We rent liquid chromatography equipment to laboratories, where units change hands often and get rough treatment. Customers now swap columns by hand and damage the fittings, so we need a benchtop selector that switches between six columns by motor.

1. It puts any one of six columns into the liquid line and switches both ends of the column together. Any change takes at most 2 s. The selected column stays selected if power fails.
2. It works at 345 bar and 0.2 to 25 mL/min, with water, methanol and acetonitrile.
3. It holds six upright or lying columns, 50 to 350 mm long and 3.2 to 25.4 mm across. The heaviest weighs 8 N, and six together up to 30 N. They go in and out by hand, without tools.
4. Ports are 10-32 UNF, coned, for 1/16 in tube. Supply the tubes for all column ends and for the incoming line; the line to the detector is ours.
5. The position can be read and stepped at the front. Our hosts use BCD, RS-485 and TTL signals on a 25-pin D-sub. Our supplies give 24 V DC, 40 W, on a 5.5 x 2.1 mm barrel plug.
6. A leak at full flow must run to a waste bottle below the bench and stay off the electronics. Wet gloves will press the keys.
7. The housing, without columns, tubes and plugs, fits within 260 mm wide, 300 mm deep and 580 mm high. One person carries it: 9 kg at most. A 10 N push at the keys must not tip it.
8. Our technicians change worn seals from the front, on the bench, with hand tools, in 30 minutes.
9. The housing plastics meet UL 94 V-0. Provide for a lift-off front cover, which we order separately.
10. We expect 500 a year, at a middle price; reliability comes before the last saving.
11. The maker is an instrument firm with machining, sheet metal, plastics, casting, printing, springs and electronics in house or nearby, and the usual catalogue suppliers.

**Design reasoning**

**What the work asks for**

1. Four cases set the sizes. The liquid presses at 34.5 MPa. A seal tight enough for that resists turning. One column hangs with 8 N in its clips. A 10 N push at the keys, 0.5 m up, tries to tip the tower with 5 N m.

**Both column ends on one rotor**

2. One rotor switches inlet and outlet together. Two six-way valves would need two drives and two sets of wearing seals, and if one lagged, the pump would push into a closed column. The rotor turns 90° for six positions, 18° apart. The price is that a long move passes the columns in between.

3. The stator has fourteen ports: a common port and six column ports on each half, on an 8 mm circle. In a single row leaning 73°, the 4.1 mm core holes would start at only 3.8 mm pitch and cut into each other. So the ports alternate between rows leaning 28° and 73°.

4. A PET rotor seal slides on a lapped 316 face. Ring lands of 9.8 x 3.8 mm have 64 mm². Six disc springs press with 2,850 N, so the contact carries 2,850 / 64 = 44.5 MPa against 34.5 in the liquid. PET costs less than PEEK, but is weaker and resists fewer solvents. Its life is the valve's main open question.

5. Four M4 screws carry 713 N each from the stator into its ring. Three M3 screws pass the load on to the valve body: 950 N / 5.03 mm² = 189 MPa. The springs relax over 6 x 0.4 = 2.4 mm, while the M4 screws reach 6.4 mm into the ring. They therefore let the load off before they come out.

**Turning a seal that resists**

6. Seal friction is about 0.25 x 2,850 N x 3.7 mm = 2.6 N m, or 2.8 with shaft seal and bearings. A NEMA 17 stepper gives 0.21 N m at 375 rpm. One 5:1 stage would stall: even the motor's holding torque of 0.42 N m gives only 2.1 N m through it. Two stages give 0.21 x 25 x 0.8 = 4.2 N m. Steel suns of 18 teeth and bronze planets of 27 share one ring of 72.

7. A 10 kN thrust bearing takes the spring load. A ball bearing and a PET ring guide the valve shaft, and two more ball bearings carry the gearbox output. Valve and drive sit on opposite faces of the chassis, so a bronze sliding coupling takes up to 0.3 mm of offset between them. A spring pin joins its hub to the output shaft: 6,320 N / 2 x 8 mm = 25 N m, against 8.4 at stall. The valve's 3 mm cross pin is the weak link: stall puts 632 N on each end, 2.65 mm out from the shaft, or about 630 MPa, which may bend it, so a hardened ISO 8734 pin must replace the soft one. Normal running gives a third of that.

8. Two slotted wheels pass through fork sensors. One has a notch for each position; the other marks the first. They sit after the gears, so gear play doesn't enter the reading. Seal friction holds the position without power.

**Room for six columns**

9. A 350 mm column lying across the unit would stick out 58 mm on each side, so the columns stand. Two racks, 156 mm apart, each carry six clips on an 81 mm arc. A short column uses one clip, a long one two.

10. Carriers and jaws are V-0 PBT, as acetal has no such rating. Each jaw turns with a steel pin and opens 86°; a seated 25.4 mm column holds it at about 74°. A tooth inside the jaw keeps a thick column from sliding out. Two clips hold an estimated 9.5 N by friction, if PBT grips like acetal, and a heavy column can also hang by its end nut. All twelve column ends have finger-tight PEEK fittings rated for 345 bar, because steel nuts would take a spanner at every change. Neighbouring columns stand at least 31 mm apart, which leaves 19 mm for fingers between the 12 mm heads. Beside the body of a longer 25.4 mm column, a head has only 31 - 6 - 12.7 = 12 mm, so there the fingers must grip it from the front and back. Only the incoming line has a steel nut.

**A tall tower that stays upright and dry**

11. A 3 mm steel channel carries valve, drive and panel, so no plastic wall takes the valve's reactions. Its flanges widen to gussets and stand on a 6 mm steel base plate. The plate weighs 2.1 kg (0.045 m² x 6 mm x 7,850 kg/m³) and keeps the centre of gravity low. Six rubber feet stand near its edge.

12. Solvent can stand in the base, so base and tray are PP. Panel, rear shell and rack walls are PC-ABS for stiffness. Acetonitrile can attack PC-ABS, and a leak may run down the panel before anyone wipes it off. Panel and rack walls must therefore get a V-0 plastic that resists it, such as the clips' PBT. Acetonitrile would attack plain ABS too, which isn't V-0 either, so the trim round the valve is stainless steel.

13. A gutter under the panel leads through a scupper to the dished tray and its drain hose. A 4 mm kerb surrounds the opening for the chassis and the main board's spacers.

14. One closed PET film covers digit, lamps and keys. Wide windows in its spacer let it flex over the key pads. Four magnets and a rim on the base take the separate front cover.

15. The main board lies behind the panel on 30 mm spacers. Motor and sensors have four-core leads and the keypad a ten-core one; clips hold the two long leads to the chassis.

**Making 500 a year**

- Housing, racks, clips and tube holders are injection moulded. The housing has 3.5 mm walls with draft, and cored bosses.
- Chassis, base plate, encoder wheels, shim and valve trim are laser cut; the chassis is then bent.
- Valve and drive pieces are turned and milled, the gears hobbed or broached, and the sealing faces lapped. A steep port stands square to a shallow one, so the two share an angle plate.
- Capillaries are cut and bent from 316 tube, one set of 0.19 mm bore and one of 0.5 mm, and clip springs are coiled from wire. Film and gasket are cut from sheet.
- Motor, bearings, disc springs, fittings, sensors, connectors and fasteners are bought.

**Assembly and service**

1. Stack springs and thrust bearing on the shaft, put it in the body, and draw the nut up on a shim chosen for 2,850 N.
2. Screw the body to the chassis from the front; add rotor seal, ring and stator.
3. Build the gearbox and motor as one unit.
4. Fit clips, racks and keypad to the panel, mount the panel, then the drive from behind.
5. Screw the tower to the base plate through the base; add main board, leads and rear shell.
6. Fit the 0.19 mm tubes, teach the position offset and test under pressure. Pack the 0.5 mm set, with its own nuts, ferrules and fittings, in the box.

For a seal change, relieve the pressure and unclip the columns. Column 3's two nuts come out first, because they stand over two stator screws. The 19.5 mm rotor seal then leaves through the ring's 21.06 mm bore; the shaft only comes forward as its springs relax, and the drive stays in place.

**Check against the brief**

1. Switching: met if the seal's friction is as estimated, 2.8 N m against the drive's 4.2; it has to be measured. The longest move is 90° at 90°/s, 1 s plus starting and stopping. Friction keeps the position.
2. Pressure and solvents: to be tested, above all creep and wear of the PET, and the finger-tight fittings, which work at their full rating. Flow: met only with a second set of tubes, which isn't in the model yet. At 25 mL/min, water loses at least 137 bar per metre in the 0.19 mm tubes, more if the flow turns turbulent, and a path has about 1 m. The fine bore keeps peaks sharp at low flow. Above 5 mL/min, where it already takes 137 x 5 / 25 = 27 bar per metre, the 0.5 mm set replaces it, with a spanner at the valve. At full flow that set loses about 137 x (0.19 / 0.5)⁴ = 3 bar per metre, but it blurs peaks at low flow.
3. Columns: diameters met in the clips, which shut to 2.9 mm and at 25.4 mm use 74° of their 86°; the reach of the bent tubes to 50 and 350 mm columns is to be tested. So are grip and wear of the PBT clips. Holding the heaviest column safely: missed, as 9.5 N against 8 leaves too little margin. Changing without tools: met, as neither the clips nor the twelve column fittings need any; tightening a fitting by hand in the 12 mm beside a longer, thick column is to be tested. Carrying 30 N together: not shown; bending and creep of the carriers and the pull on the rack screws have to be worked out. The clip springs run close to their stress limit when fully open, so their fatigue life must be calculated before release.
4. Ports and tubes: met, with thirteen tubes of 0.19 mm bore drawn and as many of 0.5 mm to follow; the common outlet is left for the detector line.
5. Supply: met; a 1.25 A fuse is planned for a draw of up to 30 W. Controls: keys, digit and D-sub are provided; the signals are to be tested on the finished board.
6. Leaks and wet keys: drain path and closed film provided; to be tested at full flow.
7. Size: met, 233 x 272 x 520 mm. Mass: met, 7.3 kg without the cover, which may add up to 1.7 kg. Tipping: estimated at 12 N, to be tested.
8. Seal change: screws and seals are reached from the front. To be tested are the 30 minutes, and whether the stator comes clear with its other eleven tubes on, as they run behind the racks.
9. V-0: met for base, panel, rear shell, rack walls and clips; the trim is steel. The TPE tube holders and the PET film still need rated grades. Provision for a cover: met.
10. Price: not costed; the finger-tight fittings and the second set of tubes add to it. Quotes for 500 a year are needed. Rough handling: to be tested with knocks and transport.

**What comes next**

Five changes still hold up the release, and the model that follows has none of them. A slipping column can hurt someone. Heavy columns must get a collar, tightened by hand, that rests on a clip; its room beside the next column has to be worked out. The others are the hardened cross pin, the resistant plastic for panel and rack walls, the rated grades for tube holders and film, and the 0.5 mm tubes.

design.py (build123d, millimetres) builds the pieces and their assembly, and ends with product, the parts list, where each made piece names the folder of its shop programs. Its other words: bodies: what moves as one, the first standing still; joins: how the copies of a body hold; joints: a tree, each at 0 in the pose drawn; stops: copies that meet at the end of a range; couples: gears, screws, belts and cables; springs: their two ends; cables: drawn only; order: each copy with the way it comes from, and how far; show: about six seconds of the product at work; planet: wheels on a carrier; in_place: wound, tied or threaded where it sits; carries: the load of its use; yearly: how many are made in a year; spec: the ratings, loads, sizes and flows of such a product; drives: what moves each axis. Part 1 of 3:

FILE: design.py
import math
from functools import cache

from build123d import *


UP = (Align.CENTER, Align.CENTER, Align.MIN)
DOWN = (Align.CENTER, Align.CENTER, Align.MAX)
EDGE, LEAD = 0.4, 0.3  # lead-in chamfers of turned pieces and of holes
TIGHT = 0.01  # holes for pressed m6 dowels are reamed so much under size
DRAFT = 1
WALL = 3.5

# Base
FOOT_H, FOOT_D = 12, 25
PLATE_T, PLATE_R = 6, 108  # steel plate that steadies the tower
PLATE_TOP = FOOT_H + PLATE_T
BASE_R, BASE_Y, SEAM_Y = 116.5, -24, 15  # the base's front is an arc about BASE_Y, its rear one about SEAM_Y
DECK_Z, RIM_Z, RIM_R, RIM_T = 43, 54, 109, 3.8
DISH_Z, DISH_RISE, LEDGE_T = 38, 10.5, 4
DRAIN_D, HOSE_D, HOSE_Z = 8.7, 9, 5.5
DRAIN_THREAD, DRAIN_PITCH, DRAIN_TAP, DRAIN_STUB = 9.728, 0.907, 9, 7  # Rp 1/8 in the tray's spigot, ISO 7-1
GUTTER_W, GUTTER_Y, GUTTER_Z, GUTTER_FALL, SCUPPER_W = 216, 16.5, 40, 2, 12  # it takes what runs down the panel to the tray
DECK_WINDOW, KERB_H, KERB_T = (126, 85, 62.5, 8), 4, 2.5  # width, length, middle y, corner; a kerb keeps spills out of it
BASE_BOSSES = [(x, y) for x in (-85, 85) for y in (-50, 40)]
FEET = [(side * x, y) for side in (-1, 1) for x, y in ((62, -80), (95, 10), (34, 104))]

# Tower: rows of y, half width, height of the crown at the sides and in the middle, corner radius, slope of the hood
TOWER_R, TOWER_FOOT = 115, DECK_Z + 0.5
HOOD = [(SEAM_Y, TOWER_R, 509, 517.5, 20, 0), (7, 114.85, 507.8, 515, 18, 28), (-1, 114.7, 504, 507.5, 13, 48),
        (-8, 114.6, 498, 495.5, 7, 58), (-14, 114.5, 490.5, 481, 3, 63)]
COVE = [(0, 455), (-5, 474), (-15, 499)]
LEVELS = (120, 240, 420)  # ribs and bosses behind the panel
CHASSIS_BOSSES = [(x, z) for x in (-42, 42) for z in LEVELS]
SHELL_BOSSES = [(x, z) for x in (-88, 88) for z in LEVELS]
BOSS_D, BOSS_PILOT, WELL_FLOOR = 9.5, 2, 3
SOCKET_D, SOCKET_L = BOSS_D + 0.4, BOSS_D + 1.4  # the shell's middle sockets are round and set its height; the others are upright slots
SHELL_HOLE = 4.8  # for M4, ISO 273 coarse
RIB_T, RIB_H = 2, 8
PANEL_ROUND, ROOM_CORNER, COVE_BLEND = 1.5, 5, 20  # the panel's inside radii: between its walls, in its shoulders and at the cove's foot
MAGNETS = [(x, z) for x in (-101, 101) for z in (68, 440)]  # they hold the front cover
MAGNET_D, MAGNET_T, MAGNET_Y = 10, 3, 1.8
HOLDERS = [(x, 87 + 66.5 * k) for x in (-102, 102) for k in range(5)]
HOLDER_W, HOLDER_H, HOLDER_T, HOLDER_STEM, HOLDER_SLIT = 13, 10.4, 4.5, 5, 1.3
VALVE_Z = 282
OVAL_W, OVAL_H, OVAL_SINK, OVAL_T, VALVE_HOLE = 90, 60.5, 1.5, 1, 46.5
LABEL_W, LABEL_H, LABEL_Z = 59, 10, 444
PORCH_W, PORCH_TOP, PORCH_Y, PORCH_T = 94, 72, 112, 2.5  # flat recess for the sockets
VENTS = [z + 9 * k for z in (150, 360) for k in range(6)]
VENT_W, VENT_H = 56, 3.5

# Keypad: x and height from the middle of its oval
POD_Z, POD_Y, POD_A, POD_B, BEZEL_W = 493.5, -22, 57.6, 26, 3
SPACER_Y, SPACER_T, OVERLAY_T, POD_BACK = -20.5, 0.8, 0.125, -17.5
DIGIT_AT, WINDOW_W, WINDOW_H, DIGIT_H = (-5.7, 7.8), 14.4, 19.6, 8
ARROW_KEYS, ARROW_KEY = [(8.8, 13.5), (8.8, 1.8)], (11.4, 7.8)
MODE_KEYS, MODE_KEY = [(-19.5, -8.3)], (9.4, 7.6)
KEY_WINDOWS = [((11.4, 6.7), 18, 26, 6), ((-18.7, -9.1), 17.4, 17.4, 8)]  # the film lies free here: middle, width, height, corner
LAMPS, LAMP_HOLE = [(-33.3, 7.5), (-27.8, -1)], 3.2
SWITCH_H, BUTTON_D, KEY_TRAVEL = 8, 3.5, 0.25
KEY_T, KEY_GAP, KEY_SOCKET = 2.5, 0.15, (BUTTON_D + 0.05, 1.2)  # a key's pad, its gap to the film, and its socket for the button
BOARD_T = 1.6
DISPLAY_Y = POD_BACK + 6  # front of the display board
OVERLAY_Y = SPACER_Y - SPACER_T
KEY_Y = OVERLAY_Y + KEY_GAP + KEY_T  # back of the keys' pads
DISPLAY_OUTLINE = [(-46, -7), (-22, -18), (22, -18), (46, -7), (46, 8), (19, 19.5), (-19, 19.5), (-46, 8)]
DISPLAY_SCREWS, DISPLAY_HEADER = [(20, 9), (-32, -7.5), (2, -12)], (30, -3)

# Column racks: arcs about an upright axis at RACK_Y; angles run from the front toward each side
RACKS = (VALVE_Z + 78, VALVE_Z - 78)
RACK_Y, RACK_R, RACK_H, RACK_ROUND, RACK_SEAT = 6, 62, 47, 9, 0.8
PLINTH_H = 3
PLINTH_X = 57.6
PLINTH = [(0.2, PLINTH_X + 1.2, 17, 55), (-1.2, PLINTH_X + 0.3, 13.4, 51), (-PLINTH_H, PLINTH_X, 11.6, 49)]  # y, x, width, height
RACK_SCREWS = [(x, z) for x in (-56, 56) for z in (-9, 9)]
CLIP_H, BAND_R, RIB_W, RIB_R = 20, 63.8, 10.5, 65.5
ARM_X, ARM_Z, ARM_PAD, ARM_PILOT = 66, 6.3, 7, (2.3, 8)  # a screw from behind draws each end of a carrier onto a pad of the panel
ARM_SCREWS = [(x, rack + ARM_Z) for rack in RACKS for x in (-ARM_X, ARM_X)]
HINGE_R, HINGES, CLIP_SKEW, CLIP_OPEN = 81, (27, 54, 81), 132, 86
# a clip's own frame: the hinge at the origin, x along the face on which the jaw shuts
KNUCKLE_R, CHEEK_T, NOTCH_X, PIN_D, PIN_PLAY = 5, 2, 5.3, 2.5, 0.2
JAW_FACE, JAW_LIP, JAW_ROOT = 33, (25, 21), (31, 0)
GRIP_X, GRIP_R, GRIP_W, GRIP_MOUTH = 15, 15, 2.9, 1.3  # the gap that takes columns of 3.2 to 25.4; a heavy one hangs by its end nut
TOOTH = [(22.9, -1), (26.9, 5.9), (28.6, 4.9), (25.4, -1)]  # inside the shut jaw; it keeps a thick column from sliding out
SEAT = [(5.4, 0), (5.4, -10.5), (16.5, -21), (36, -9), (34, 0)]
SEAT_POCKET = [(7.8, -3.8), (7.8, -9.5), (11.5, -12.9), (27, -2.2), (22.5, -2.2), (17, -3.8)]
LUG_Z, LUG_T, LUG_R = 5.55, 2.2, 4  # a lug above the spring and one below it
SPRING_WIRE, SPRING_R, SPRING_TURNS, SPRING_PITCH = 1.3, 4.5, 7, 1.35
SPRING_LEG, SPRING_TOE, SPRING_KNEE, SPRING_SPLAY, SPRING_PRELOAD = 8, 8, 2.2, 2, 18
CLIP_ROUND, ROOT_ROUND = 1, 0.6  # inside corners of jaw and carrier; the smaller where room is short
NOSE_CHAMFER = LUG_Z + LUG_T - (CLIP_H / 2 - CHEEK_T - CLIP_ROUND)  # a lug's nose clears the round in the jaw's notch
ARBOR = (2.6, 7, 10)  # bore, diameter and length of the spacer that centres the coil on its pin

# Chassis
SHEET_T, BEND_R = 3, 3
WEB_Y, WEB_W, WEB_Z, WEB_TOP, FLANGE_H = 24, 120, 30, 440, 25
GUSSET_Y, GUSSET_Z = (33, 100), (45, 170)  # each flange widens to a gusset: front and rear of its foot, low and high end of its slope
CHASSIS_FOOT_W, CHASSIS_CORNER = 25, 3
FOOT_SCREWS = [(x, y) for x in (-44, 44) for y in (50, 86)]
CABLE_X, CLAMP_REACH = 49.5, 10
CABLE_CLAMPS = [(1, 380), (1, 180), (-1, 180)]  # side, height

# Main board
STANDOFF_H = 30
MAIN_W, MAIN_L, MAIN_Y = 100, 74, 72
MAIN_Z = PLATE_TOP + SHEET_T + STANDOFF_H
MAIN_SCREWS = [(x, y) for x in (-45, 45) for y in (-31, 23)]
DSUB_AT, JACK_AT, MOTOR_HEADER, SENSOR_HEADER, KEYPAD_HEADER = (-12, 39), (30, 39), (42, -6), (-33, -31), (26, -30)
DSUB_Z, DSUB_SCREWS, JACK_Z = 6.3, 47.04, 6.5

# Valve: stations along y from the front; each piece has z = 0 on its rear face, and z points to the viewer
VALVE_D, STATOR_Y, STATOR_H = 45, -15, 18
STATOR_OUT = [(22.1, 0), (VALVE_D / 2, EDGE), (VALVE_D / 2, 3), (21, 10.3), (16.5, 14.3), (9.5, STATOR_H)]
BOLT_R, STATOR_SEAT = 18.25, 9.6
STATOR_SCREWS, RING_SCREWS, RING_PINS, STATOR_PIN, LEAK_HOLE, CORNERS = (0, 90, 180, 270), (45, 150, 300), (120, 330), 200, 247, (45, 135, 225, 315)
VALVE_SEAT_Y, CLOCK_PIN, CLOCK_PIN_DEPTH = 2.5, 200, 4  # four screws hold the valve from the front, and a dowel clocks the drive to it
POSITIONS, STEP, POSITION = 6, 18, 5
COMMON = 36  # angle of the common inlet; the columns' ports follow it at each STEP, and the outlets lie opposite
PORTS = [half + COMMON + STEP * k for half in (0, 180) for k in range(POSITIONS + 1)]
ROTOR_ANGLE = COMMON + STEP * POSITION
STEEP, SQUARE_TO = 28, 7 * STEP  # the steep row of ports leans so far from the valve's axis
# The shallow row leans 73 degrees: each of its ports stands square to a steep one, with which it shares an angle plate
SHALLOW = math.degrees(math.atan(-1 / math.tan(math.radians(STEEP)) / math.cos(math.radians(SQUARE_TO))))
PORT_R, ARC_R, PASSAGE_D, KNEE_Z = 4, 2.8, 0.6, 2
GROOVE_DEPTH = 0.52  # a 60 degree vee with the section of a 0.45 mm bore
# 10-32 UNF coned port for 1/16 x 0.007 in tube, with a 40 degree cone and a 0.090 in pilot, measured along it from the knee
TUBE_D, TUBE_BORE, PORT_THREAD, PORT_PITCH, PORT_CORE, PILOT_D = 1.5875, 0.1875, 4.826, 0.794, 4.1, 1.65
PILOT_S, CONE_S, CONE_D, CONE_ANGLE, FERRULE_L = 4.3, 6.6, 3, 40, 3.8
CONE_SLOPE = math.tan(math.radians(CONE_ANGLE / 2))
CONE_END, NUT_S = CONE_S + (CONE_D - PILOT_D) / 2 / CONE_SLOPE, CONE_S + FERRULE_L  # the core hole ends flat at the cone's mouth
THREAD_S = CONE_END + 1.5 * PORT_PITCH  # the tap's tip, 2.6 pitches past the thread of a seated nut: room for the tap's lead and for swaging
LONG_NUT, SHORT_NUT, LINE_NUT = (13.6, 6.35, 8), (9.1, 6.35, 7.5), (7.5, 7.94, 4.5)  # shank, across flats, hexagon
# the valve's inside
GASKET_T, FACE_D, FACE_T, ROTOR_D, ROTOR_T = 0.5, 21, 2.5, 19.5, 3
LAND_D, LAND_BORE, FACE_LAND, ROTOR_LAND = 9.8, 3.8, 0.3, 1
VENT_GROOVE = 70  # it drains the middle of the seals, across the shaft's head
SEAL_PIN_D = 2.5
FACE_PINS, FACE_PIN_R, ROTOR_PINS, ROTOR_PIN_R = ((10, SEAL_PIN_D), (180, 3)), 7.4, (10, 130, 230), 6.8  # neither disc goes on turned or back to front
RING_T, GAP_D, GAP_T, HEAD_D, SEAL_D, SEAL_T = 9, 30.5, 2, 20, 28, 3
BODY_Y = STATOR_Y + RING_T
FACE_Y = STATOR_Y + GASKET_T + FACE_T
HEAD_Y = FACE_Y + ROTOR_T
SPIGOT_D, SPIGOT_L, NUT_THREAD, NUT_PITCH = 27, 4.5, 22, 1
NUT_D, NUT_FLATS, NUT_HEAD, NUT_RELIEF, SHIM_T = 26, 24, 2.5, (20.4, 2), 0.5
DISCS, DISC_D, DISC_BORE, DISC_T, DISC_FITTED, STACK_Y = 6, 25, 12.2, 1.5, 1.65, 2.2
THRUST_Y = STACK_Y + DISCS * DISC_FITTED + 9
SHIM_Y = WEB_Y + SPIGOT_L + SHIM_T
NUT_Y = SHIM_Y + NUT_HEAD
SHAFT_Y, CROSS_PIN_Y, CROSS_PIN_D, CROSS_PIN_L = 39.5, 36.7, 3, 18
BEARING, BEARING_SEAT = (8, 16, 5), 15.99  # 688, in N7 seats

# Drive
MODULE, SUN_TEETH, PLANET_TEETH, RING_TEETH, BACKLASH, GEAR_W = 0.5, 18, 27, 72, 0.04, 5
STAGE = 1 + RING_TEETH / SUN_TEETH
PLANET_R, PLANETS, PLANET_PIN = MODULE * (SUN_TEETH + PLANET_TEETH) / 2, (0, 120, 240), 3
GEARBOX_D, REGISTER_D, CARRIER_D, CARRIER_T = 52, 38.5, 30, 3
HOUSING_Y, FLANGE_D, FLANGE_T, REAR_FLANGE_T, BARREL_D = 62, 69, 5, 4, 35
FLANGE_BOLT_R = 30  # a key reaches these screws from behind, past the gearbox
BEARINGS_Y = (55, 61)
COUPLING_Y, HUB_D, HUB_FLAT, COLLAR_D = 49.8, 14, 6.3, 18.6
HUB_PIN_Y, HUB_PIN_D, HUB_PIN_L = 43.3, 3, 16  # spring pin ISO 8752 through hub and shaft, good for 25 N m against 8.4 at stall
ANVIL_D = 5.5  # under the pin, a hollow anvil backs the hub through the housing, so that the bearings take no blow
DRIVE_PINS, DRIVE_PIN_R, DRIVE_PIN_DEPTH = (0, 180), 6.9, 4.2
FLOAT_T, FLOAT_BORE, FLOAT_GROOVE = 5, 8.6, 3.3  # the ring of the Oldham coupling, which takes 0.3 of offset
WHEELS_Y, WHEEL_D, WHEEL_T, WHEEL_ROOT, WHEEL_SLOT, HOME_SLOT = (40, 46.5), 26, 0.5, 10.2, 1.2, 3.6
WHEEL_HOLE, WHEEL_PIN_SLOT = CROSS_PIN_D + 0.02, (3.5, 3.15)  # a reamed hole for one drive pin and a radial slot for the other
HOME_ANGLE = 90 + STEP * (POSITION - 1)  # this side of the coupling stands under the forks in position 1
OUTPUT_Y, FIRST_Y, RING_GEAR_Y, RING_GEAR_L, MOTOR_Y = 65.5, 74, 80.5, 19.5, 83
MOTOR_SIDE, MOTOR_L, MOTOR_PITCH, MOTOR_PILOT, MOTOR_SHAFT, MOTOR_FLAT = 42.3, 40, 31, 22, 5, 2  # NEMA 17
MOTOR_BOLT_R = MOTOR_PITCH / math.sqrt(2)
SENSOR_FLAT, SENSOR_Y, SENSOR_W, SENSOR_L, SENSOR_WINDOW = 15, 44.5, 24, 24, (8, 13, 43)
SENSOR_SCREWS, SENSOR_SOCKET = [(-5.5, 8.5), (5.5, 8.5)], (-8, -3)
FORKS = [(0, y - WHEEL_T / 2 - SENSOR_Y) for y in WHEELS_Y]

# Capillaries, by the angle of their port: the corners after they leave the valve
TUBE_ROUTES = {
    36: [(45, -92, 337), (47, -118, 369), (72, -120, 369), (64, -108, 340), (10, -102, 345), (-75, -104, 358)],
    54: [(25, -28, 335), (16, -34, 396), (36, -38, 438), (106, -44, 443), (139, -54, 412), (141, -60, 366)],
    72: [(14, -18, 336), (12, -18, 383), (33, -22, 427), (60, -28, 472), (49, -48, 450), (34, -80, 385)],
    90: [(0, -32, 336), (12, -28, 378), (-18, -44, 427), (11, -52, 453), (69, -66, 449), (66, -80, 422), (31, -102, 379)],
    108: [(-9, -18, 336), (0, -14, 394), (-43, -26, 443), (-103, -40, 443), (-116, -46, 433), (-101, -56, 389)],
    126: [(-20, -28, 333), (-11, -28, 379), (-35, -44, 432), (-98, -62, 441), (-115, -72, 427), (-84, -92, 407)],
    144: [(-33, -22, 326), (-23, -22, 389), (-49, -30, 395), (-66, -42, 414), (-140, -62, 416), (-155, -68, 388), (-143, -72, 337)],
    234: [(-20, -32, 236), (-2, -24, 176), (-2, -36, 108), (-12, -60, 88), (-22, -98, 64), (-29, -118, 78), (-29, -132, 102), (-28, -135, 127)],
    252: [(-14, -14, 222), (2, -14, 163), (22, -36, 128), (40, -72, 75), (81, -98, 73), (93, -108, 110), (93, -112, 142), (85, -118, 168)],
    270: [(5, -34, 231), (24, -38, 159), (-2, -84, 143), (-15, -116, 199), (-35, -122, 227), (-71, -112, 298), (-51, -104, 338)],
    288: [(21, -20, 219), (27, -20, 163), (24, -46, 104), (9, -70, 75), (5, -92, 96), (4, -102, 121), (6, -104, 146)],
    306: [(26, -32, 232), (29, -30, 178), (23, -56, 137), (6, -84, 121), (-12, -126, 103), (-32, -148, 95), (-48, -158, 121), (-57, -162, 145)],
    324: [(40, -18, 221), (33, -14, 166), (32, -52, 115), (5, -104, 96), (-24, -126, 81), (-34, -146, 108), (-37, -153, 131)],
}
COLUMN_ENDS = [port for port in TUBE_ROUTES if port != COMMON]  # these tubes end in fingertight PEEK fittings
TUBE_TIP, FITTING_L, STRAIGHT, TUBE_BEND = 2, 16, 3.5, 60
SMALL_TAG, LARGE_TAG = (16, 13, 1), (17, 28, 6.5)  # width, length along the tube, offset
SMALL_TAGS = {54: (-1, 0), 72: (-1, 0), 90: (-1, 0), 108: (-1, 105), 144: (-1, 0), 270: (-5, 0)}  # leg from the free end, twist
LARGE_TAGS = {234: (-4, 0), 288: (-5, 80), 306: (-4, 180), 324: (-4, 0)}


def polar(r, angle):
    return r * math.cos(math.radians(angle)), r * math.sin(math.radians(angle))


def around(r, angles, z=0):
    return [(*polar(r, a), z) for a in angles]


def facing_front(y, x=0, z=0):
    """An upright plane at y with its normal toward the viewer."""
    return Plane(origin=(x, y, z), x_dir=(1, 0, 0), z_dir=(0, -1, 0))


def facing_back(y):
    return Plane(origin=(0, y, 0), x_dir=(-1, 0, 0), z_dir=(0, 1, 0))


def outline(points, plane=Plane.XY):
    return plane * Face(Wire.make_polygon([(*p, 0) for p in points]))


def stepped(*steps, bore=False, edge=EDGE):
    """Radii and heights of a turned face from its (diameter, length) steps, with its corners chamfered."""
    points, z, way = [], 0, -1 if bore else 1
    for k, (d, length) in enumerate(steps):
        low, high = (d > 0 and (j in (-1, len(steps)) or way * (d - steps[j][0]) > 2.5 * edge) and length > 2.4 * edge for j in (k - 1, k + 1))
        points += [(d / 2 - way * edge, z), (d / 2, z + edge)] if low else [(d / 2, z)]
        z += length
        points += [(d / 2, z - edge), (d / 2 - way * edge, z)] if high else [(d / 2, z)]
    return points


def section(outside, inside=None):
    """Half the section of a turned piece, to revolve about z."""
    inside = inside or [(0, outside[0][1]), (0, outside[-1][1])]
    return outline(outside + inside[::-1], Plane.XZ)


# ---------------------------------------------------------------- housing

def stadium(r):
    with BuildSketch() as plan:
        with Locations((0, (BASE_Y + SEAM_Y) / 2)):
            SlotCenterToCenter(SEAM_Y - BASE_Y, 2 * r, rotation=90)
    return plan.sketch


def bowl(z, r, y, top=RIM_Z + 5):
    """What lies over a dish with its lowest point at z, out to r and back to y."""
    with BuildPart() as part:
        with BuildSketch(Plane(origin=(0, BASE_Y, 0), x_dir=(0, 1, 0), z_dir=(1, 0, 0))):
            with BuildLine():
                ThreePointArc((3, z), (r / 2, z + DISH_RISE / 4), (r, z + DISH_RISE))
                Polyline((r, z + DISH_RISE), (r + 0.08 * (top - z - DISH_RISE), top), (0, top), (0, z), (3, z))
            make_face()
            fillet(vertices().sort_by(Axis.X)[-2], 1.5)
        revolve(axis=Axis((0, BASE_Y, 0), (0, 0, 1)))
        split(bisect_by=Plane(origin=(0, y, DECK_Z), z_dir=(0, -1, 0.03)))
    return part.part


LEDGE_BACK = Plane(origin=(0, -0.6, DECK_Z), z_dir=(0, -1, -0.015))


def trough(width, front, back, floor, top):
    """A length of the gutter, whose floor falls to the middle."""
    rise = floor + GUTTER_FALL * BASE_R / (GUTTER_W / 2)
    with BuildPart() as part:
        with BuildSketch(Plane.XY.offset(top)):
            with Locations((0, (front + back) / 2)):
                Rectangle(width, back - front)
        extrude(amount=floor - 1 - top, taper=2 * DRAFT)
        extrude(outline([(0, floor), (BASE_R, rise), (BASE_R, RIM_Z), (-BASE_R, RIM_Z), (-BASE_R, rise)], Plane.XZ), BASE_R, both=True, mode=Mode.INTERSECT)
    return part.part


def deck_window(z, grow=0):
    width, length, y, corner = DECK_WINDOW
    with BuildSketch(Plane.XY.offset(z)) as sketch:
        with Locations((0, y)):
            RectangleRounded(width + 2 * grow, length + 2 * grow, corner + grow)
    return sketch.sketch


@cache
def base_skin():
    inner = RIM_R - RIM_T
    with BuildPart() as rim:  # the front cover stands round this rim
        with BuildSketch(facing_front(BASE_Y)):
            Polygon((0, DECK_Z - 1), (RIM_R + 2.6, DECK_Z - 1), (RIM_R + 2.4, DECK_Z + 1), (RIM_R + 0.3, DECK_Z + 1), (RIM_R, RIM_Z - 0.8),
                    (RIM_R - 0.8, RIM_Z), (0, RIM_Z), align=None)
        revolve(axis=Axis((0, BASE_Y, 0), (0, 0, 1)))
        split(bisect_by=LEDGE_BACK)
        add(bowl(RIM_Z - DISH_RISE - 0.4, inner - 0.5, 5), mode=Mode.SUBTRACT)
    with BuildPart() as gutter:  # under the panel's foot, with a scupper through the ledge
        add(trough(GUTTER_W, -LEDGE_T, GUTTER_Y, GUTTER_Z, DECK_Z + 1))
        split(bisect_by=LEDGE_BACK, keep=Keep.BOTTOM)
        add(trough(SCUPPER_W, -2 * LEDGE_T, 1, GUTTER_Z, DECK_Z + 2))
    with BuildPart() as part:
        extrude(Pos(0, 0, PLATE_TOP) * stadium(BASE_R), DECK_Z - PLATE_TOP, taper=DRAFT)
        fillet(part.edges().group_by(Axis.Z)[-1], 1.2)
        add(rim.part)
        add(bowl(DISH_Z, inner - 0.2, -LEDGE_T), mode=Mode.SUBTRACT)
        add(gutter.part, mode=Mode.SUBTRACT)
        extrude(deck_window(DECK_Z, KERB_T), KERB_H, taper=DRAFT)
    return part.part


@cache
def base_room():
    with BuildPart() as front:
        with Locations((0, BASE_Y, DECK_Z - WALL - 1)):
            Cone(RIM_R - WALL - 0.8, RIM_R - WALL - 1, 10, align=UP)
        split(bisect_by=Plane(origin=(0, -LEDGE_T + 0.3, DECK_Z), z_dir=(0, -1, -0.03)))
    with BuildPart() as bosses:
        with Locations(*[(x, y, PLATE_TOP) for x, y in BASE_BOSSES]):
            Cone(3.5, 3.85, RIM_Z - PLATE_TOP, align=UP)
        for y in (BASE_BOSSES[0][1], SEAM_Y - 4):
            extrude(outline([(y - 0.8, DECK_Z - 15), (y + 0.8, DECK_Z - 15), (y + 1.2, RIM_Z - 1), (y - 1.2, RIM_Z - 1)], Plane.YZ), BASE_R, both=True)
        for x, y in BASE_BOSSES:
            with Locations((x, y, PLATE_TOP)):
                Cone(1.5, 1.25, DECK_Z - PLATE_TOP - (2.5 if y > 0 else 0.3), align=UP, mode=Mode.SUBTRACT)
    with BuildPart() as room:
        extrude(Pos(0, 0, PLATE_TOP - 1) * stadium(BASE_R - WALL), DECK_Z - WALL - PLATE_TOP + 1, taper=DRAFT)
        add(front.part)
        add(bowl(DISH_Z - WALL, RIM_R - 2, -0.5), mode=Mode.SUBTRACT)
        add(trough(2 * BASE_R - WALL, -2.5, GUTTER_Y + 2.5, GUTTER_Z - 3, DECK_Z), mode=Mode.SUBTRACT)
        with Locations((0, BASE_Y, PLATE_TOP)):
            Cone(DRAIN_D / 2 + 3, DRAIN_D / 2 + 3.5, RIM_Z - PLATE_TOP, align=UP, mode=Mode.SUBTRACT)  # the drain's spigot
        add(bosses.part, mode=Mode.SUBTRACT)
    return room.part


def base_openings():
    with BuildPart() as part:
        extrude(deck_window(DECK_Z - WALL - 0.5), WALL + KERB_H + 1, taper=DRAFT)
        with Locations((0, BASE_Y, PLATE_TOP - 1)):
            Cylinder(DRAIN_D / 2, DECK_Z - PLATE_TOP, align=UP)
            Cylinder(DRAIN_THREAD / 2, DRAIN_TAP + 1, align=UP)
    return part.part


def make_base():
    with BuildPart() as part:
        add(base_skin())
        add(base_room(), mode=Mode.SUBTRACT)
        add(base_openings(), mode=Mode.SUBTRACT)
    return part.part


STANDOFFS = [(x, MAIN_Y + y) for x, y in MAIN_SCREWS]
PLATE_HOLES = [(4, BASE_BOSSES), (12, [(0, BASE_Y)]), (5, STANDOFFS)]


def make_base_plate():
    with BuildPart() as part:
        extrude(stadium(PLATE_R), PLATE_T)
        for d, places in PLATE_HOLES + [(5, FEET + FOOT_SCREWS)]:  # the last are M5
            with Locations(*places):
                Cylinder(d / 2, PLATE_T, align=UP, mode=Mode.SUBTRACT)
    return part.part


def gable(row, wall=0, foot=TOWER_FOOT):
    """The tower's outline at one row of HOOD, or the room's inside it."""
    y, half, side, top, corner, slope = row
    down, back = polar(wall, slope)
    foot += (SEAM_Y - y) * math.tan(math.radians(DRAFT))
    half, side, top = half - wall, side - down, top - down
    with BuildSketch(facing_front(y + back)) as sketch:
        with BuildLine():
            Polyline((-half, side), (-half, foot), (half, foot), (half, side))
            ThreePointArc((half, side), (0, top), (-half, side))
        make_face()
        fillet(sketch.vertices().group_by(Axis.Y)[-1], max(corner - wall, ROOM_CORNER) if wall else corner)
    return sketch.sketch.face()


def before_panel(wall):
    """All that lies before the flat panel and the cove over it."""
    cove = [(y + wall, z) for y, z in COVE]
    with BuildPart() as part:
        with BuildSketch(Plane.YZ):
            with BuildLine():
                ThreePointArc(*cove)
                Polyline(cove[-1], (-30, cove[-1][1]), (-30, 0), (wall, 0), cove[0])
            make_face()
            if wall:
                fillet(vertices().sort_by_distance(cove[0])[0], COVE_BLEND)
        extrude(amount=TOWER_R + 5, both=True)
    return part.part


def pod_oval(y, wall=0, less=(0, 0)):
    """The keypad pod's outline at y."""
    grow = (y - POD_Y) * math.tan(math.radians(DRAFT)) - wall
    return Face(Wire.make_ellipse(POD_A + grow - less[0], POD_B + grow - less[1], facing_front(y, 0, POD_Z)))


@cache
def panel_skin():
    with BuildPart() as pod:
        loft([pod_oval(SEAM_Y), pod_oval(POD_Y + 1.2), pod_oval(POD_Y + 0.3, 0.4), pod_oval(POD_Y, 1.2)], ruled=True)
        loft([pod_oval(POD_Y - 0.5, BEZEL_W - 0.9), pod_oval(SPACER_Y, BEZEL_W)], mode=Mode.SUBTRACT)
    with BuildPart() as part:
        loft([gable(row) for row in HOOD])
        add(before_panel(0), mode=Mode.SUBTRACT)
        add(pod.part)
        fillet(part.edges(Select.NEW).sort_by(Axis.Z)[0], PANEL_ROUND)  # the pod's root on the cove
        for z in RACKS:
            for side in (-1, 1):
                for y, x, width, height in PLINTH:
                    with BuildSketch(facing_front(y, side * x, z)):
                        SlotOverall(height, width, rotation=90)
                loft(ruled=True)
        with Locations(facing_front(0)), Locations(*ARM_SCREWS):
            Cone(ARM_PAD / 2 + 0.1, ARM_PAD / 2, PLINTH_H, align=UP)
        for y, grow in ((-0.5, 1), (OVAL_SINK, 0.2)):
            with BuildSketch(facing_front(y, 0, VALVE_Z)):
                Ellipse(OVAL_W / 2 + grow, OVAL_H / 2 + grow)
        loft(mode=Mode.SUBTRACT)
    return part.part


@cache
def panel_room():
    rows = [(SEAM_Y + 0.5, *HOOD[0][1:]), *HOOD[1:]]
    with BuildPart() as pod:
        loft([pod_oval(SEAM_Y + 1, 3.2), pod_oval(POD_BACK, 3.2)])
        fillet(pod.faces().sort_by(Axis.Y)[0].edges(), PANEL_ROUND)
    with BuildPart() as part:
        loft([gable(row, WALL, TOWER_FOOT + WALL) for row in rows])
        add(before_panel(WALL), mode=Mode.SUBTRACT)
        front = part.edges().filter_by(GeomType.LINE, reverse=True).filter_by(lambda edge: edge.bounding_box().max.Y < WALL + 0.1)
        foot = part.edges().filter_by_position(Axis.Y, WALL + 1, SEAM_Y).filter_by_position(Axis.Z, 0, LEVELS[0])
        fillet(front + foot, PANEL_ROUND)
        add(pod.part)
        with BuildSketch(facing_front(WALL + OVAL_SINK, 0, VALVE_Z)):  # the wall follows the surround's recess
            Ellipse(OVAL_W / 2 + 2, OVAL_H / 2 + 2)
        with BuildSketch(facing_front(WALL - 0.5, 0, VALVE_Z)):
            Ellipse(OVAL_W / 2 + 5, OVAL_H / 2 + 5)
        loft(mode=Mode.SUBTRACT)
        with BuildSketch(facing_front(WALL + 0.5)):  # behind the plinths
            with Locations(*[(side * PLINTH_X, z) for z in RACKS for side in (-1, 1)]):
                SlotOverall(46, 10, rotation=90)
        extrude(amount=WALL + 0.2, taper=3 * DRAFT)
        with Locations(facing_back(MAGNET_Y)), Locations(*MAGNETS):
            Cylinder(MAGNET_D / 2 + 0.1, WALL, align=UP)
    return part.part


@cache
def panel_fittings():
    """Ribs and bosses behind the panel."""
    root = WALL - 0.5
    with BuildPart() as keypad:
        with Locations(facing_front(DISPLAY_Y, 0, POD_Z)), Locations(*DISPLAY_SCREWS):
            Cone(2.4, 2.6, DISPLAY_Y - POD_BACK + 0.5, align=UP)
            Cylinder(0.85, DISPLAY_Y - POD_BACK, align=UP, mode=Mode.SUBTRACT)
    with BuildPart() as part:
        with BuildSketch(facing_back(root)):
            with Locations(*[(0, z) for z in LEVELS]):
                Rectangle(2 * TOWER_R - WALL, RIB_T)
        extrude(amount=RIB_H, taper=DRAFT)
        with BuildSketch(facing_back(root)):
            with Locations(*[(x, (TOWER_FOOT + 2 + LEVELS[-1]) / 2) for x, z in SHELL_BOSSES + CHASSIS_BOSSES if z == LEVELS[0]]):
                Rectangle(RIB_T, LEVELS[-1] - TOWER_FOOT - 2)
        extrude(amount=RIB_H - 1, taper=DRAFT)
        for places, end in ((CHASSIS_BOSSES, WEB_Y), (SHELL_BOSSES, SEAM_Y + BOSS_PILOT)):
            with Locations(facing_front(end)), Locations(*places):
                Cone(BOSS_D / 2, BOSS_D / 2 + 0.3, end - root, align=UP)
                Cylinder(2.5, 8, align=UP, mode=Mode.SUBTRACT)  # for an M4 insert
                Cone(2.3, 1.9, end - WALL - 0.2, align=UP, mode=Mode.SUBTRACT)
        add(keypad.part)
    return part.part


def panel_openings():
    with BuildPart() as part:
        with Locations(facing_back(0)), Locations((0, VALVE_Z)):
            Cone(VALVE_HOLE / 2, VALVE_HOLE / 2 + 0.1, WALL + OVAL_SINK + 0.5, align=UP)
        with BuildSketch(facing_front(WALL + 0.3)):
            with Locations(*HOLDERS):
                Circle(HOLDER_STEM / 2)
            with Locations(*[(x, rack + z) for rack in RACKS for x, z in RACK_SCREWS], *ARM_SCREWS):
                Circle(1.6)
        extrude(amount=WALL + PLINTH_H + 1)
        with BuildSketch(facing_front(POD_BACK + 0.3, 0, POD_Z)):
            with Locations(DIGIT_AT):
                Rectangle(WINDOW_W, WINDOW_H)
            for places, (width, height) in ((ARROW_KEYS, ARROW_KEY), (MODE_KEYS, MODE_KEY)):
                with Locations(*places):
                    Ellipse(width / 2 + 0.3, height / 2 + 0.3)
            with Locations(*LAMPS):
                Circle(LAMP_HOLE / 2)
        extrude(amount=POD_BACK - SPACER_Y + 0.6)
    return part.part


def make_tower_panel():
    with BuildPart() as part:
        add(panel_skin())
        add(panel_room(), mode=Mode.SUBTRACT)
        add(panel_fittings())
        add(panel_openings(), mode=Mode.SUBTRACT)
    return part.part


def shell_body(wall, foot):
    """The rear shell's outside, or the room in it: a half round with the keypad's hump running out on its dome."""
    with BuildPart() as part:
        half = split(gable(HOOD[0], wall, foot), Plane.YZ, mode=Mode.PRIVATE)
        revolve(half, Axis((0, SEAM_Y, 0), (0, 0, 1)), 180)
        loft([pod_oval(SEAM_Y, wall), pod_oval(SEAM_Y + 60, wall, (19, 11))])
        grow = PORCH_T if wall else 0
        with BuildSketch(facing_back(PORCH_Y - grow)):
            with Locations((0, PORCH_TOP + grow)):
                RectangleRounded(PORCH_W + 2 * grow, 2 * PORCH_TOP, 5 + grow, align=(Align.CENTER, Align.MAX))
        extrude(amount=25, taper=-3 * DRAFT, mode=Mode.SUBTRACT)
    return part.part


@cache
def shell_skin():
    with BuildPart() as part:
        add(shell_body(0, TOWER_FOOT))
        with Locations(facing_back(SEAM_Y + BOSS_PILOT + WELL_FLOOR)), Locations(*SHELL_BOSSES):
            Cone(4.4, 5.9, 80, align=UP, mode=Mode.SUBTRACT)  # screw wells
    return part.part


@cache
def shell_room():
    with BuildPart() as wells:
        with Locations(facing_back(SEAM_Y)), Locations(*SHELL_BOSSES):
            Cone(6.6, 8.2, 85, align=UP)
        with BuildSketch(facing_back(SEAM_Y)):
            with Locations(*[(x, z) for x, z in SHELL_BOSSES if z == LEVELS[1]]):
                Circle(SOCKET_D / 2)
            with Locations(*[(x, z) for x, z in SHELL_BOSSES if z != LEVELS[1]]):
                SlotOverall(SOCKET_L, SOCKET_D, rotation=90)
        extrude(amount=BOSS_PILOT, mode=Mode.SUBTRACT)
    with BuildPart() as part:
        add(shell_body(WALL, TOWER_FOOT - 2))
        add(wells.part, mode=Mode.SUBTRACT)
    return part.part


def shell_openings():
    sockets = MAIN_Z + BOARD_T
    with BuildPart() as part:
        with Locations(facing_back(SEAM_Y + BOSS_PILOT - 0.3)), Locations(*SHELL_BOSSES):
            Cylinder(SHELL_HOLE / 2, WELL_FLOOR + 1, align=UP)
        with BuildSketch(facing_front(PORCH_Y + 0.3)):
            with Locations((DSUB_AT[0], sockets + DSUB_Z)):
                RectangleRounded(54.5, 13.6, 0.6)  # flange of a 25-pin D-sub
            with Locations((JACK_AT[0], sockets + JACK_Z - 1)):
                RectangleRounded(10.5, 12.2, 0.6)
        extrude(amount=PORCH_T + 0.6)
        with BuildSketch(facing_back(SEAM_Y + TOWER_R - 9)):
            with Locations(*[(0, z) for z in VENTS]):
                SlotOverall(VENT_W, VENT_H + 0.3)
        extrude(amount=10, taper=2 * DRAFT)
    return part.part


def make_rear_shell():
    with BuildPart() as part:
        add(shell_skin())
        add(shell_room(), mode=Mode.SUBTRACT)
        add(shell_openings(), mode=Mode.SUBTRACT)
    return part.part


def on_web(r, angles):
    return [(x, VALVE_Z + z) for x, z, _ in around(r, angles)]


WEB_HOLES = [(SPIGOT_D + 0.3, [(0, VALVE_Z)]), (5, CHASSIS_BOSSES), (4, on_web(BOLT_R, [CLOCK_PIN]))]
DRIVE_SCREWS, VALVE_SCREWS = on_web(FLANGE_BOLT_R, STATOR_SCREWS), on_web(BOLT_R, STATOR_SCREWS)
CLAMP_SCREWS = [(side * (CABLE_X - CLAMP_REACH), z) for side, z in CABLE_CLAMPS]


def bent_strip(*corners):
    """Section of sheet along the middle line through these corners."""
    with BuildSketch() as sketch:
        with BuildLine():
            FilletPolyline(*corners, radius=BEND_R + SHEET_T / 2)
        trace(line_width=SHEET_T)
    return sketch.sketch


BEND_OUT = BEND_R + SHEET_T


def flange_outline():
    """A flange and its gusset in y and z, between the web's bend and the foot's."""
    (front, rear), (low, high), root, edge = GUSSET_Y, GUSSET_Z, WEB_Y + BEND_OUT, WEB_Y + FLANGE_H
    with BuildSketch() as sketch:
        with BuildLine():
            FilletPolyline((root, WEB_Z), (front, WEB_Z), (front, PLATE_TOP + BEND_OUT), radius=SHEET_T / 2)
            Line((front, PLATE_TOP + BEND_OUT), (rear, PLATE_TOP + BEND_OUT))
            FilletPolyline((rear, PLATE_TOP + BEND_OUT), (rear, low), (edge, high), (edge, WEB_TOP), (root, WEB_TOP), radius=CHASSIS_CORNER)
            Line((root, WEB_TOP), (root, WEB_Z))
        make_face()
    return sketch.sketch


def make_chassis():
    """Steel channel that carries valve, drive, panel and main board. Both flanges run down to the base plate, each with a foot bent inward."""
    mid, lap, x, low = WEB_Y + SHEET_T / 2, WEB_Y + BEND_OUT + 1, (WEB_W - SHEET_T) / 2, PLATE_TOP + SHEET_T / 2
    with BuildPart() as flange:
        extrude(Plane.YZ.offset(WEB_W / 2 - SHEET_T) * flange_outline(), SHEET_T, dir=(1, 0, 0))
        extrude(facing_front(GUSSET_Y[0]) * bent_strip((x, WEB_Z - SHEET_T), (x, low), (WEB_W / 2 - CHASSIS_FOOT_W, low)), GUSSET_Y[1] - GUSSET_Y[0], dir=(0, 1, 0))
        fillet(flange.edges().filter_by(Axis.Z).group_by(Axis.X)[0], CHASSIS_CORNER)
    with BuildPart() as part:
        extrude(Pos(0, 0, WEB_Z) * bent_strip((-x, lap), (-x, mid), (x, mid), (x, lap)), WEB_TOP - WEB_Z, dir=(0, 0, 1))
        add(mirrored([flange.part]))
        for d, places in WEB_HOLES + [(3, VALVE_SCREWS + DRIVE_SCREWS + CLAMP_SCREWS)]:  # the last are M3
            with Locations(facing_front(WEB_Y)), Locations(*places):
                Hole(d / 2, SHEET_T)
        for d, places in ((5.5, FOOT_SCREWS), (3, STANDOFFS)):
            with Locations(Plane.XY.offset(PLATE_TOP + SHEET_T)), Locations(*places):
                Hole(d / 2, SHEET_T)
    return part.part


def make_valve_surround():
    with BuildPart() as part:
        with BuildSketch():
            Ellipse(OVAL_W / 2, OVAL_H / 2)
            Circle(VALVE_D / 2 + 0.4, mode=Mode.SUBTRACT)
        extrude(amount=OVAL_T)
    return part.part


def make_tube_holder():
    """A soft button whose slit grips a capillary; its barb snaps behind the panel."""
    stem = HOLDER_STEM / 2
    with BuildPart() as part:
        for z, size in ((0, 1), (0.6 * HOLDER_T, 0.95), (0.9 * HOLDER_T, 0.8), (HOLDER_T, 0.62)):
            with BuildSketch(Plane.XY.offset(z)):
                Ellipse(size * HOLDER_W / 2, size * HOLDER_H / 2)
        loft()
        with Locations((0, 0, HOLDER_T - 3)):
            Box(HOLDER_W + 1, HOLDER_SLIT, HOLDER_T, align=UP, mode=Mode.SUBTRACT)
        revolve(section([(stem - 0.7, -WALL - 3), (stem + 0.6, -WALL - 0.5), (stem + 0.6, -WALL), (stem, -WALL), (stem, 0)]), Axis.Z)
    return part.part


# ---------------------------------------------------------------- keypad

KEYPAD = (POD_A - BEZEL_W - 0.2, POD_B - BEZEL_W - 0.2)


def make_keypad_overlay():
    """One closed film over keys, lamps and digit, which keeps splashes out. A fingertip takes 1.5 N to dish it through the gap and the switch's travel."""
    with BuildPart() as part:
        with BuildSketch():
            Ellipse(*KEYPAD)
        extrude(amount=OVERLAY_T)
    return part.part


def make_keypad_spacer():
    """It carries the overlay, and leaves it free far round the keys."""
    with BuildPart() as part:
        with BuildSketch():
            Ellipse(*KEYPAD)
            for middle, width, height, corner in KEY_WINDOWS:
                with Locations(middle):
                    RectangleRounded(width, height, corner, mode=Mode.SUBTRACT)
            with Locations(*LAMPS):
                Circle(LAMP_HOLE / 2, mode=Mode.SUBTRACT)
            with Locations(DIGIT_AT):
                add(barrel(WINDOW_W - 1.2, WINDOW_H - 1.6), mode=Mode.SUBTRACT)
        extrude(amount=SPACER_T)
    return part.part


def barrel(width, height):
    with BuildSketch() as sketch:
        Ellipse(width / 2, height)
        Rectangle(width + 1, height, mode=Mode.INTERSECT)
    return sketch.sketch


def key_cap(width, height):
    """The pad behind the overlay. It is bonded on its button in a gauge that sets its face within 0.05 from the board; the socket takes up the scatter of switch and sheet."""
    with BuildPart() as part:
        with BuildSketch():
            Ellipse(width / 2, height / 2)
        extrude(amount=KEY_T)
        Cylinder(KEY_SOCKET[0] / 2, KEY_SOCKET[1], align=UP, mode=Mode.SUBTRACT)
    return part.part


def make_arrow_key():
    return key_cap(*ARROW_KEY)


def make_mode_key():
    return key_cap(*MODE_KEY)


def bare_board(corners, screws, d):
    with BuildPart() as part:
        extrude(outline(corners), BOARD_T, dir=(0, 0, 1))
        with Locations(*screws):
            Cylinder(d / 2, BOARD_T, align=UP, mode=Mode.SUBTRACT)
    return part.part


def oblong(width, length):
    return [(-width / 2, -length / 2), (width / 2, -length / 2), (width / 2, length / 2), (-width / 2, length / 2)]


def make_display_board():
    return bare_board(DISPLAY_OUTLINE, DISPLAY_SCREWS, 2.7)


def make_main_board():
    locks = [(DSUB_AT[0] + x, DSUB_AT[1] - 9.5) for x in (-DSUB_SCREWS / 2, DSUB_SCREWS / 2)]
    with BuildPart() as part:
        add(bare_board(oblong(MAIN_W, MAIN_L), MAIN_SCREWS + locks, 3.2))
        with BuildSketch():  # slots for the jack's tags
            with Locations(JACK_AT), Locations((0, -13.7), (0, -7.7), Location((-4.7, -10.7), 90)):
                SlotOverall(3, 1)
        extrude(amount=BOARD_T, mode=Mode.SUBTRACT)
    return part.part


def make_sensor_board():
    return bare_board(oblong(SENSOR_W, SENSOR_L), SENSOR_SCREWS, 2.2)


# ---------------------------------------------------------------- column racks

RACK_END = -RACK_Y - PLINTH_H
LIP_ANGLE = 78
SEAT_R = RACK_R - RACK_SEAT


def rack_section(solid=False):
    """The wall's section: a channel open toward the panel, with a shallow seat for the carrier."""
    r, z, seat = RACK_R - RACK_ROUND, RACK_H / 2 - RACK_ROUND * math.sin(math.radians(LIP_ANGLE)), CLIP_H / 2 + 0.1
    on = lambda radius, angle: Vector(r, z) + Vector(*polar(radius, angle))
    inner = 0.5 if solid else RACK_ROUND - WALL
    with BuildSketch(Plane.XZ) as sketch:
        with BuildLine():
            Polyline((SEAT_R, 0), (SEAT_R, seat), (RACK_R, seat + RACK_SEAT), on(RACK_ROUND, 0))
            ThreePointArc(*[on(RACK_ROUND, a) for a in (0, LIP_ANGLE / 2, LIP_ANGLE)])
            Line(on(RACK_ROUND, LIP_ANGLE), on(inner, LIP_ANGLE))
            ThreePointArc(*[on(inner, a) for a in (LIP_ANGLE, LIP_ANGLE / 2, 0)])
            Polyline(on(inner, 0), (r + inner, 0), (SEAT_R, 0))
        make_face()
        mirror(about=Plane.XZ)
    return sketch.sketch


def make_rack_wall():
    with BuildPart() as bosses:
        with Locations(facing_front(RACK_END)), Locations(*RACK_SCREWS):
            Cone(2.8, 3.1, 25, align=UP)
        with Locations(facing_front(-SEAT_R + 7)):
            Cone(3.6, 3.8, 7, align=UP)
        Cylinder(SEAT_R - 1, RACK_H, mode=Mode.INTERSECT)
    with BuildPart() as part:
        revolve(rack_section(), Axis.Z, -180)
        split(bisect_by=facing_front(RACK_END))
        add(bosses.part)
        with Locations(facing_back(RACK_END)), Locations(*RACK_SCREWS):
            Cone(1.1, 1.22, 8, align=DOWN, mode=Mode.SUBTRACT)
        with Locations(facing_front(-SEAT_R)):
            Hole(1.75, 4)  # for an M2.5 insert
            Hole(1.4, 7)
    return part.part


def hinge(side, angle):
    """A clip's frame in its rack's; the left ones are the right ones turned over."""
    right = Location((*polar(HINGE_R, 270 + angle), 0), (0, 0, 270 + angle - CLIP_SKEW))
    return right if side > 0 else Rot(0, 180, 0) * right


def drafted(face, low, high, lean=0.6, widest=0):
    """A prism with draft both ways from the carrier's parting."""
    halves = []
    for end in sorted({low, high} - {widest}):
        way = math.copysign(1, end - widest)
        with BuildPart() as half:
            extrude(Pos(0, 0, widest) * face, abs(end - widest), dir=(0, 0, way))
            draft(half.faces().filter_by(Axis.Z, reverse=True), Plane((0, 0, widest), z_dir=(0, 0, way)), lean)
        halves.append(half.part)
    return Part() + halves


def mirrored(right):
    return right + [s.mirror(Plane.YZ) for s in right]


def rounded_pocket(plan, floor, radius):
    """A drafted pocket from below, with its corners and its floor rounded."""
    mouth = -CLIP_H / 2 - 1
    with BuildPart() as part:
        add(drafted(plan, mouth, floor, DRAFT, mouth))
        fillet(part.edges().filter_by_position(Axis.Z, mouth + 1, floor + 1), radius)
    return part.part


@cache
def carrier_pockets():
    plans = [split(hinge(1, a) * outline(SEAT_POCKET), facing_front(RACK_END - 2.3), mode=Mode.PRIVATE).face() for a in HINGES]
    floor, end, half = CLIP_H / 2 - 2.4, RACK_END - ARM_PILOT[1] - 1.5, 2.9
    pockets = [rounded_pocket(plan, floor, CLIP_ROUND) for plan in plans]
    boss = outline([(SEAT_R - 2, RACK_END), (ARM_X + half, RACK_END), (ARM_X + half, end), (SEAT_R - 2, end)])  # for the screw in the arm's end
    pockets[-1] &= rounded_pocket(plans[-1], ARM_Z - half, CLIP_ROUND) + [rounded_pocket(plan, floor, ROOT_ROUND) for plan in (plans[-1] - boss).faces()]
    return mirrored(pockets)


@cache
def grip_gap():
    """Half of this lens lies in the seat and half in the jaw; its mouths lead a column in."""
    h, centre = CLIP_H / 2, GRIP_R - GRIP_W / 2
    flank = [(GRIP_R + grow, z) for z, grow in ((-h - 0.2, GRIP_MOUTH), (1.3 - h, 0.12), (0, 0), (h - 1.3, 0.12), (h + 0.2, GRIP_MOUTH))]
    with BuildPart() as part:
        for y, mode in ((centre, Mode.ADD), (-centre, Mode.INTERSECT)):
            revolve(Pos(GRIP_X, y) * section(flank), Axis((GRIP_X, y, 0), (0, 0, 1)), mode=mode)
    return part.part


def lug_plan():
    stop = CLIP_OPEN - DRAFT
    nose = [tuple(Vector(*polar(NOTCH_X, stop)) + Vector(*polar(along, stop + 90)))[:2] for along in (1.2, 3)]
    with BuildSketch() as eye:
        Circle(LUG_R)
        Polygon((0, 0), *nose, polar(LUG_R - 0.2, stop + 90), align=None)  # the open jaw stops on this nose
        Polygon((0, -0.2), (0.5, 0.2 - LUG_R), (SEAT[0][0] + 1, -7.5), (SEAT[0][0] + 1, -0.2), align=None)
    return eye.sketch

def inside_corners(edges, way=(0, 0, 1)):
    """Those of these edges that are long inside corners and run this way, give or take the draft."""
    return edges.filter_by(lambda edge: edge.length > 5 and abs((edge @ 1 - edge @ 0).dot(Vector(way))) > 0.99 * edge.length and edge.is_interior)


def make_clip_carrier():
    h = CLIP_H / 2
    with BuildPart() as lug:
        extrude(Pos(0, 0, LUG_Z) * lug_plan(), LUG_T)
        chamfer(lug.edges().group_by(Axis.Z)[-1].sort_by(Axis.Y)[-1], NOSE_CHAMFER)
    with BuildPart() as seat:
        add(drafted(outline(SEAT), -h, h))
        add(drafted(outline(TOOTH), CHEEK_T + 0.4 - h, h - CHEEK_T - 0.4))
        fillet(inside_corners(seat.edges()), ROOT_ROUND)  # the tooth's root
        add([lug.part, lug.part.mirror(Plane.XY)])
        fillet(inside_corners(seat.edges(), (0, 1, 0)).filter_by_position(Axis.Z, -LUG_Z - 1, LUG_Z + 1), ROOT_ROUND)  # the lugs' roots, on the side away from the jaw's cheeks
        add(grip_gap(), mode=Mode.SUBTRACT)
        Cylinder((PIN_D + PIN_PLAY) / 2, CLIP_H, mode=Mode.SUBTRACT)
    with BuildPart() as part:
        revolve(outline([(SEAT_R - 1, -h), (BAND_R - 0.12, -h), (BAND_R, 0), (BAND_R - 0.12, h), (SEAT_R - 1, h)], Plane.XZ), Axis.Z, -180)
        add(drafted(outline([(x, y - RIB_R + 3) for x, y in oblong(RIB_W, 6)]), -h, h))
        add(mirrored([hinge(1, a) * seat.part for a in HINGES]))
        add(carrier_pockets(), mode=Mode.SUBTRACT)
        revolve(section([(SEAT_R + 0.12, -h), (SEAT_R, 0), (SEAT_R + 0.12, h)]), Axis.Z, mode=Mode.SUBTRACT)
        with Locations((0, RACK_END)):  # the arms end on the plinths and pads
            Box(2 * ARM_X + ARM_PAD + 2, -RACK_END + 1, CLIP_H + 2, align=(Align.CENTER, Align.MIN, Align.CENTER), mode=Mode.SUBTRACT)
        on_band = part.edges().filter_by(lambda edge: abs(math.hypot(edge.center().X, edge.center().Y) - BAND_R) < 0.3)
        fillet(inside_corners(on_band), CLIP_ROUND)  # where the seats meet band and rib
        with Locations(facing_back(RACK_END)), Locations((-ARM_X, ARM_Z), (ARM_X, ARM_Z)):
            Hole(ARM_PILOT[0] / 2, ARM_PILOT[1])
        with Locations(facing_front(-RIB_R)):
            CounterBoreHole(1.4, 2.5, 2.5, 6)
    return part.part


def jaw_taper(half, lean):
    """Limits the jaw's height, with draft toward its face."""
    fall = 30 * math.tan(math.radians(lean))
    with BuildPart() as part:
        extrude(outline([(0, -half), (30, fall - half), (30, half - fall), (0, half), (-30, half - fall), (-30, fall - half)], Plane.YZ), 40, both=True)
    return part.part


@cache
def jaw_room():
    root, over = JAW_ROOT[0], TOOTH[1][1] + 0.5
    with BuildPart() as part:
        with BuildSketch() as plan:
            Polygon((NOTCH_X + 1.8, 0), (root + 0.5, 0), (root - 1.3, over), (root - 3.9, over), (JAW_LIP[0] - 1.4, JAW_LIP[1] - 2.6), (12, 11.6), (NOTCH_X + 2, 7.9), align=None)
            fillet(plan.vertices().filter_by_position(Axis.Y, over + 1, JAW_LIP[1]), 1.2 * CLIP_ROUND)
            fillet(plan.vertices().sort_by_distance((root - 3.9, over))[0], ROOT_ROUND)
        extrude(amount=CLIP_H, both=True)
        add(jaw_taper(CLIP_H / 2 - CHEEK_T, 0.7), mode=Mode.INTERSECT)
        fillet([edge for edge in part.edges() if abs(edge.center().Z) > 1 and edge.center().Y > 0.1 and edge.center().X < root - 1.3], CLIP_ROUND)
    return part.part


def make_clip_jaw():
    heel = Vector(*polar(KNUCKLE_R, JAW_FACE + 90))
    cheek = heel + Vector(*polar(17, JAW_FACE))
    lip, root = Vector(*JAW_LIP), Vector(*JAW_ROOT)
    up = (lip - root).normalized()
    end = Plane(origin=lip, x_dir=up, z_dir=(up.Y, -up.X, 0))
    with BuildPart() as flare:  # the finger lip
        with Locations(end), Locations((-8, 0, 0)):
            Cone(6.2, 12, 13, align=DOWN)
        extrude(outline([tuple(p)[:2] for p in (lip - up, lip + up * 6, cheek + up * 6, cheek - up)]), CLIP_H, both=True, mode=Mode.INTERSECT)
    with BuildPart() as part:
        with BuildSketch():
            with BuildLine():
                Polyline(cheek, heel, (0, 0), root, lip)
                TangentArc(cheek, lip, tangent=cheek - heel)
            make_face()
            Circle(KNUCKLE_R)
        extrude(amount=CLIP_H, both=True)
        add(flare.part)
        add(jaw_taper(CLIP_H / 2, 0.7), mode=Mode.INTERSECT)
        add(jaw_room(), mode=Mode.SUBTRACT)
        add(grip_gap(), mode=Mode.SUBTRACT)
        with BuildPart(mode=Mode.SUBTRACT) as notch:  # room for the lugs and the spring
            lean = 12 * math.tan(math.radians(DRAFT))
            extrude(outline([(-7, -7), (NOTCH_X + 1, -7), (NOTCH_X + 1, 0), (NOTCH_X, 0), (NOTCH_X + lean, 12), (-7, 12)]), CLIP_H / 2 - CHEEK_T, both=True)
            fillet(notch.edges().filter_by_position(Axis.X, NOTCH_X, NOTCH_X + lean).filter_by_position(Axis.Y, 1, 11), CLIP_ROUND)
        with BuildSketch(Plane(origin=lip + Vector(0, 6, 0), x_dir=(1, 0, 0), z_dir=(0, -1, 0))):  # grip notches
            with Locations((0.1, 0)), GridLocations(1, 4, 1, 4):
                Rectangle(1.6, 2.4)
        extrude(amount=7.2, mode=Mode.SUBTRACT)
        Cylinder(PIN_D / 2, CLIP_H + 1, mode=Mode.SUBTRACT)
    return part.part


SPRING_SWEEP = 360 * SPRING_TURNS - SPRING_SPLAY
SPRING_RISE = SPRING_PITCH * SPRING_SWEEP / 360


def spring_ends():
    """The inner leg's tip and root, and the outer leg's root, knee and tip."""
    start = Vector(*polar(SPRING_R, SPRING_SPLAY), -SPRING_RISE / 2)
    finish = Vector(SPRING_R, 0, SPRING_RISE / 2)
    face = Vector(*polar(1, JAW_FACE + 90))
    knee = finish + Vector(0, (KNUCKLE_R + SPRING_WIRE / 2 - SPRING_R * face.X) / face.Y, 0)
    return start + Vector(*polar(SPRING_LEG, SPRING_SPLAY - 90)), start, finish, knee, knee + Vector(*polar(SPRING_TOE, JAW_FACE))


def make_clip_spring():
    tip, start, finish, knee, toe = spring_ends()
    with BuildPart() as part:
        with BuildLine() as coil:
            add(Rot(0, 0, SPRING_SPLAY) * Edge.make_helix(SPRING_PITCH, SPRING_RISE, SPRING_R, center=(0, 0, -SPRING_RISE / 2)))
        with BuildLine() as path:
            Line(tip, start)
            add(coil.line)
            FilletPolyline(finish, knee, toe, radius=SPRING_KNEE)
        with BuildSketch(Plane(origin=tip, z_dir=start - tip)):
            Circle(SPRING_WIRE / 2)
        sweep(path=path.line, transition=Transition.TRANSFORMED)
    return part.part


# ---------------------------------------------------------------- valve

def port_lean(port):
    return STEEP if (port % 180 - COMMON) // STEP % 2 else SHALLOW


def port_frame(port, s=0):
    """In the stator: z runs out of the port, from s beyond the passage's knee."""
    return Rot(0, 0, port) * Pos(PORT_R, 0, KNEE_Z) * Rot(0, port_lean(port), 0) * Pos(0, 0, s)


def make_stator():
    with BuildPart() as port:
        revolve(section([(PASSAGE_D / 2, 0), (PASSAGE_D / 2, PILOT_S), (PILOT_D / 2, PILOT_S), (PILOT_D / 2, CONE_S), (CONE_D / 2, CONE_END),
                         (PORT_CORE / 2, CONE_END), (PORT_CORE / 2, THREAD_S), (PORT_THREAD / 2, THREAD_S), (PORT_THREAD / 2, 22)]), Axis.Z)
    with BuildPart() as part:
        revolve(section(STATOR_OUT), Axis.Z)
        with Locations(*around(BOLT_R, STATOR_SCREWS, STATOR_H)):
            CounterBoreHole(2.15, 3.65, STATOR_H - STATOR_SEAT)
        with Locations(*[port_frame(angle) for angle in PORTS]):
            add(port.part, mode=Mode.SUBTRACT)
        with Locations(*around(PORT_R, PORTS)):
            Cylinder(PASSAGE_D / 2 + 0.025, KNEE_Z + 0.4, align=UP, mode=Mode.SUBTRACT)
        for r, angle, d in STATOR_PINS:
            with Locations(polar(r, angle)):
                Cylinder(d / 2, 3.5, align=UP, mode=Mode.SUBTRACT)
                Cone(d / 2 + LEAD, d / 2 - LEAD, 2 * LEAD, align=UP, mode=Mode.SUBTRACT)
    return part.part


STATOR_PINS = [(FACE_PIN_R, angle, d - TIGHT) for angle, d in FACE_PINS] + [(BOLT_R, STATOR_PIN, 3.05)]
# The whole spring load, 2850 N, passes through ring lands of one size before and behind the stator face: 44.5 MPa against 34.5 MPa in the liquid.
FACE_OUT = stepped((FACE_D, FACE_T - FACE_LAND), (LAND_D, FACE_LAND), edge=0.3)
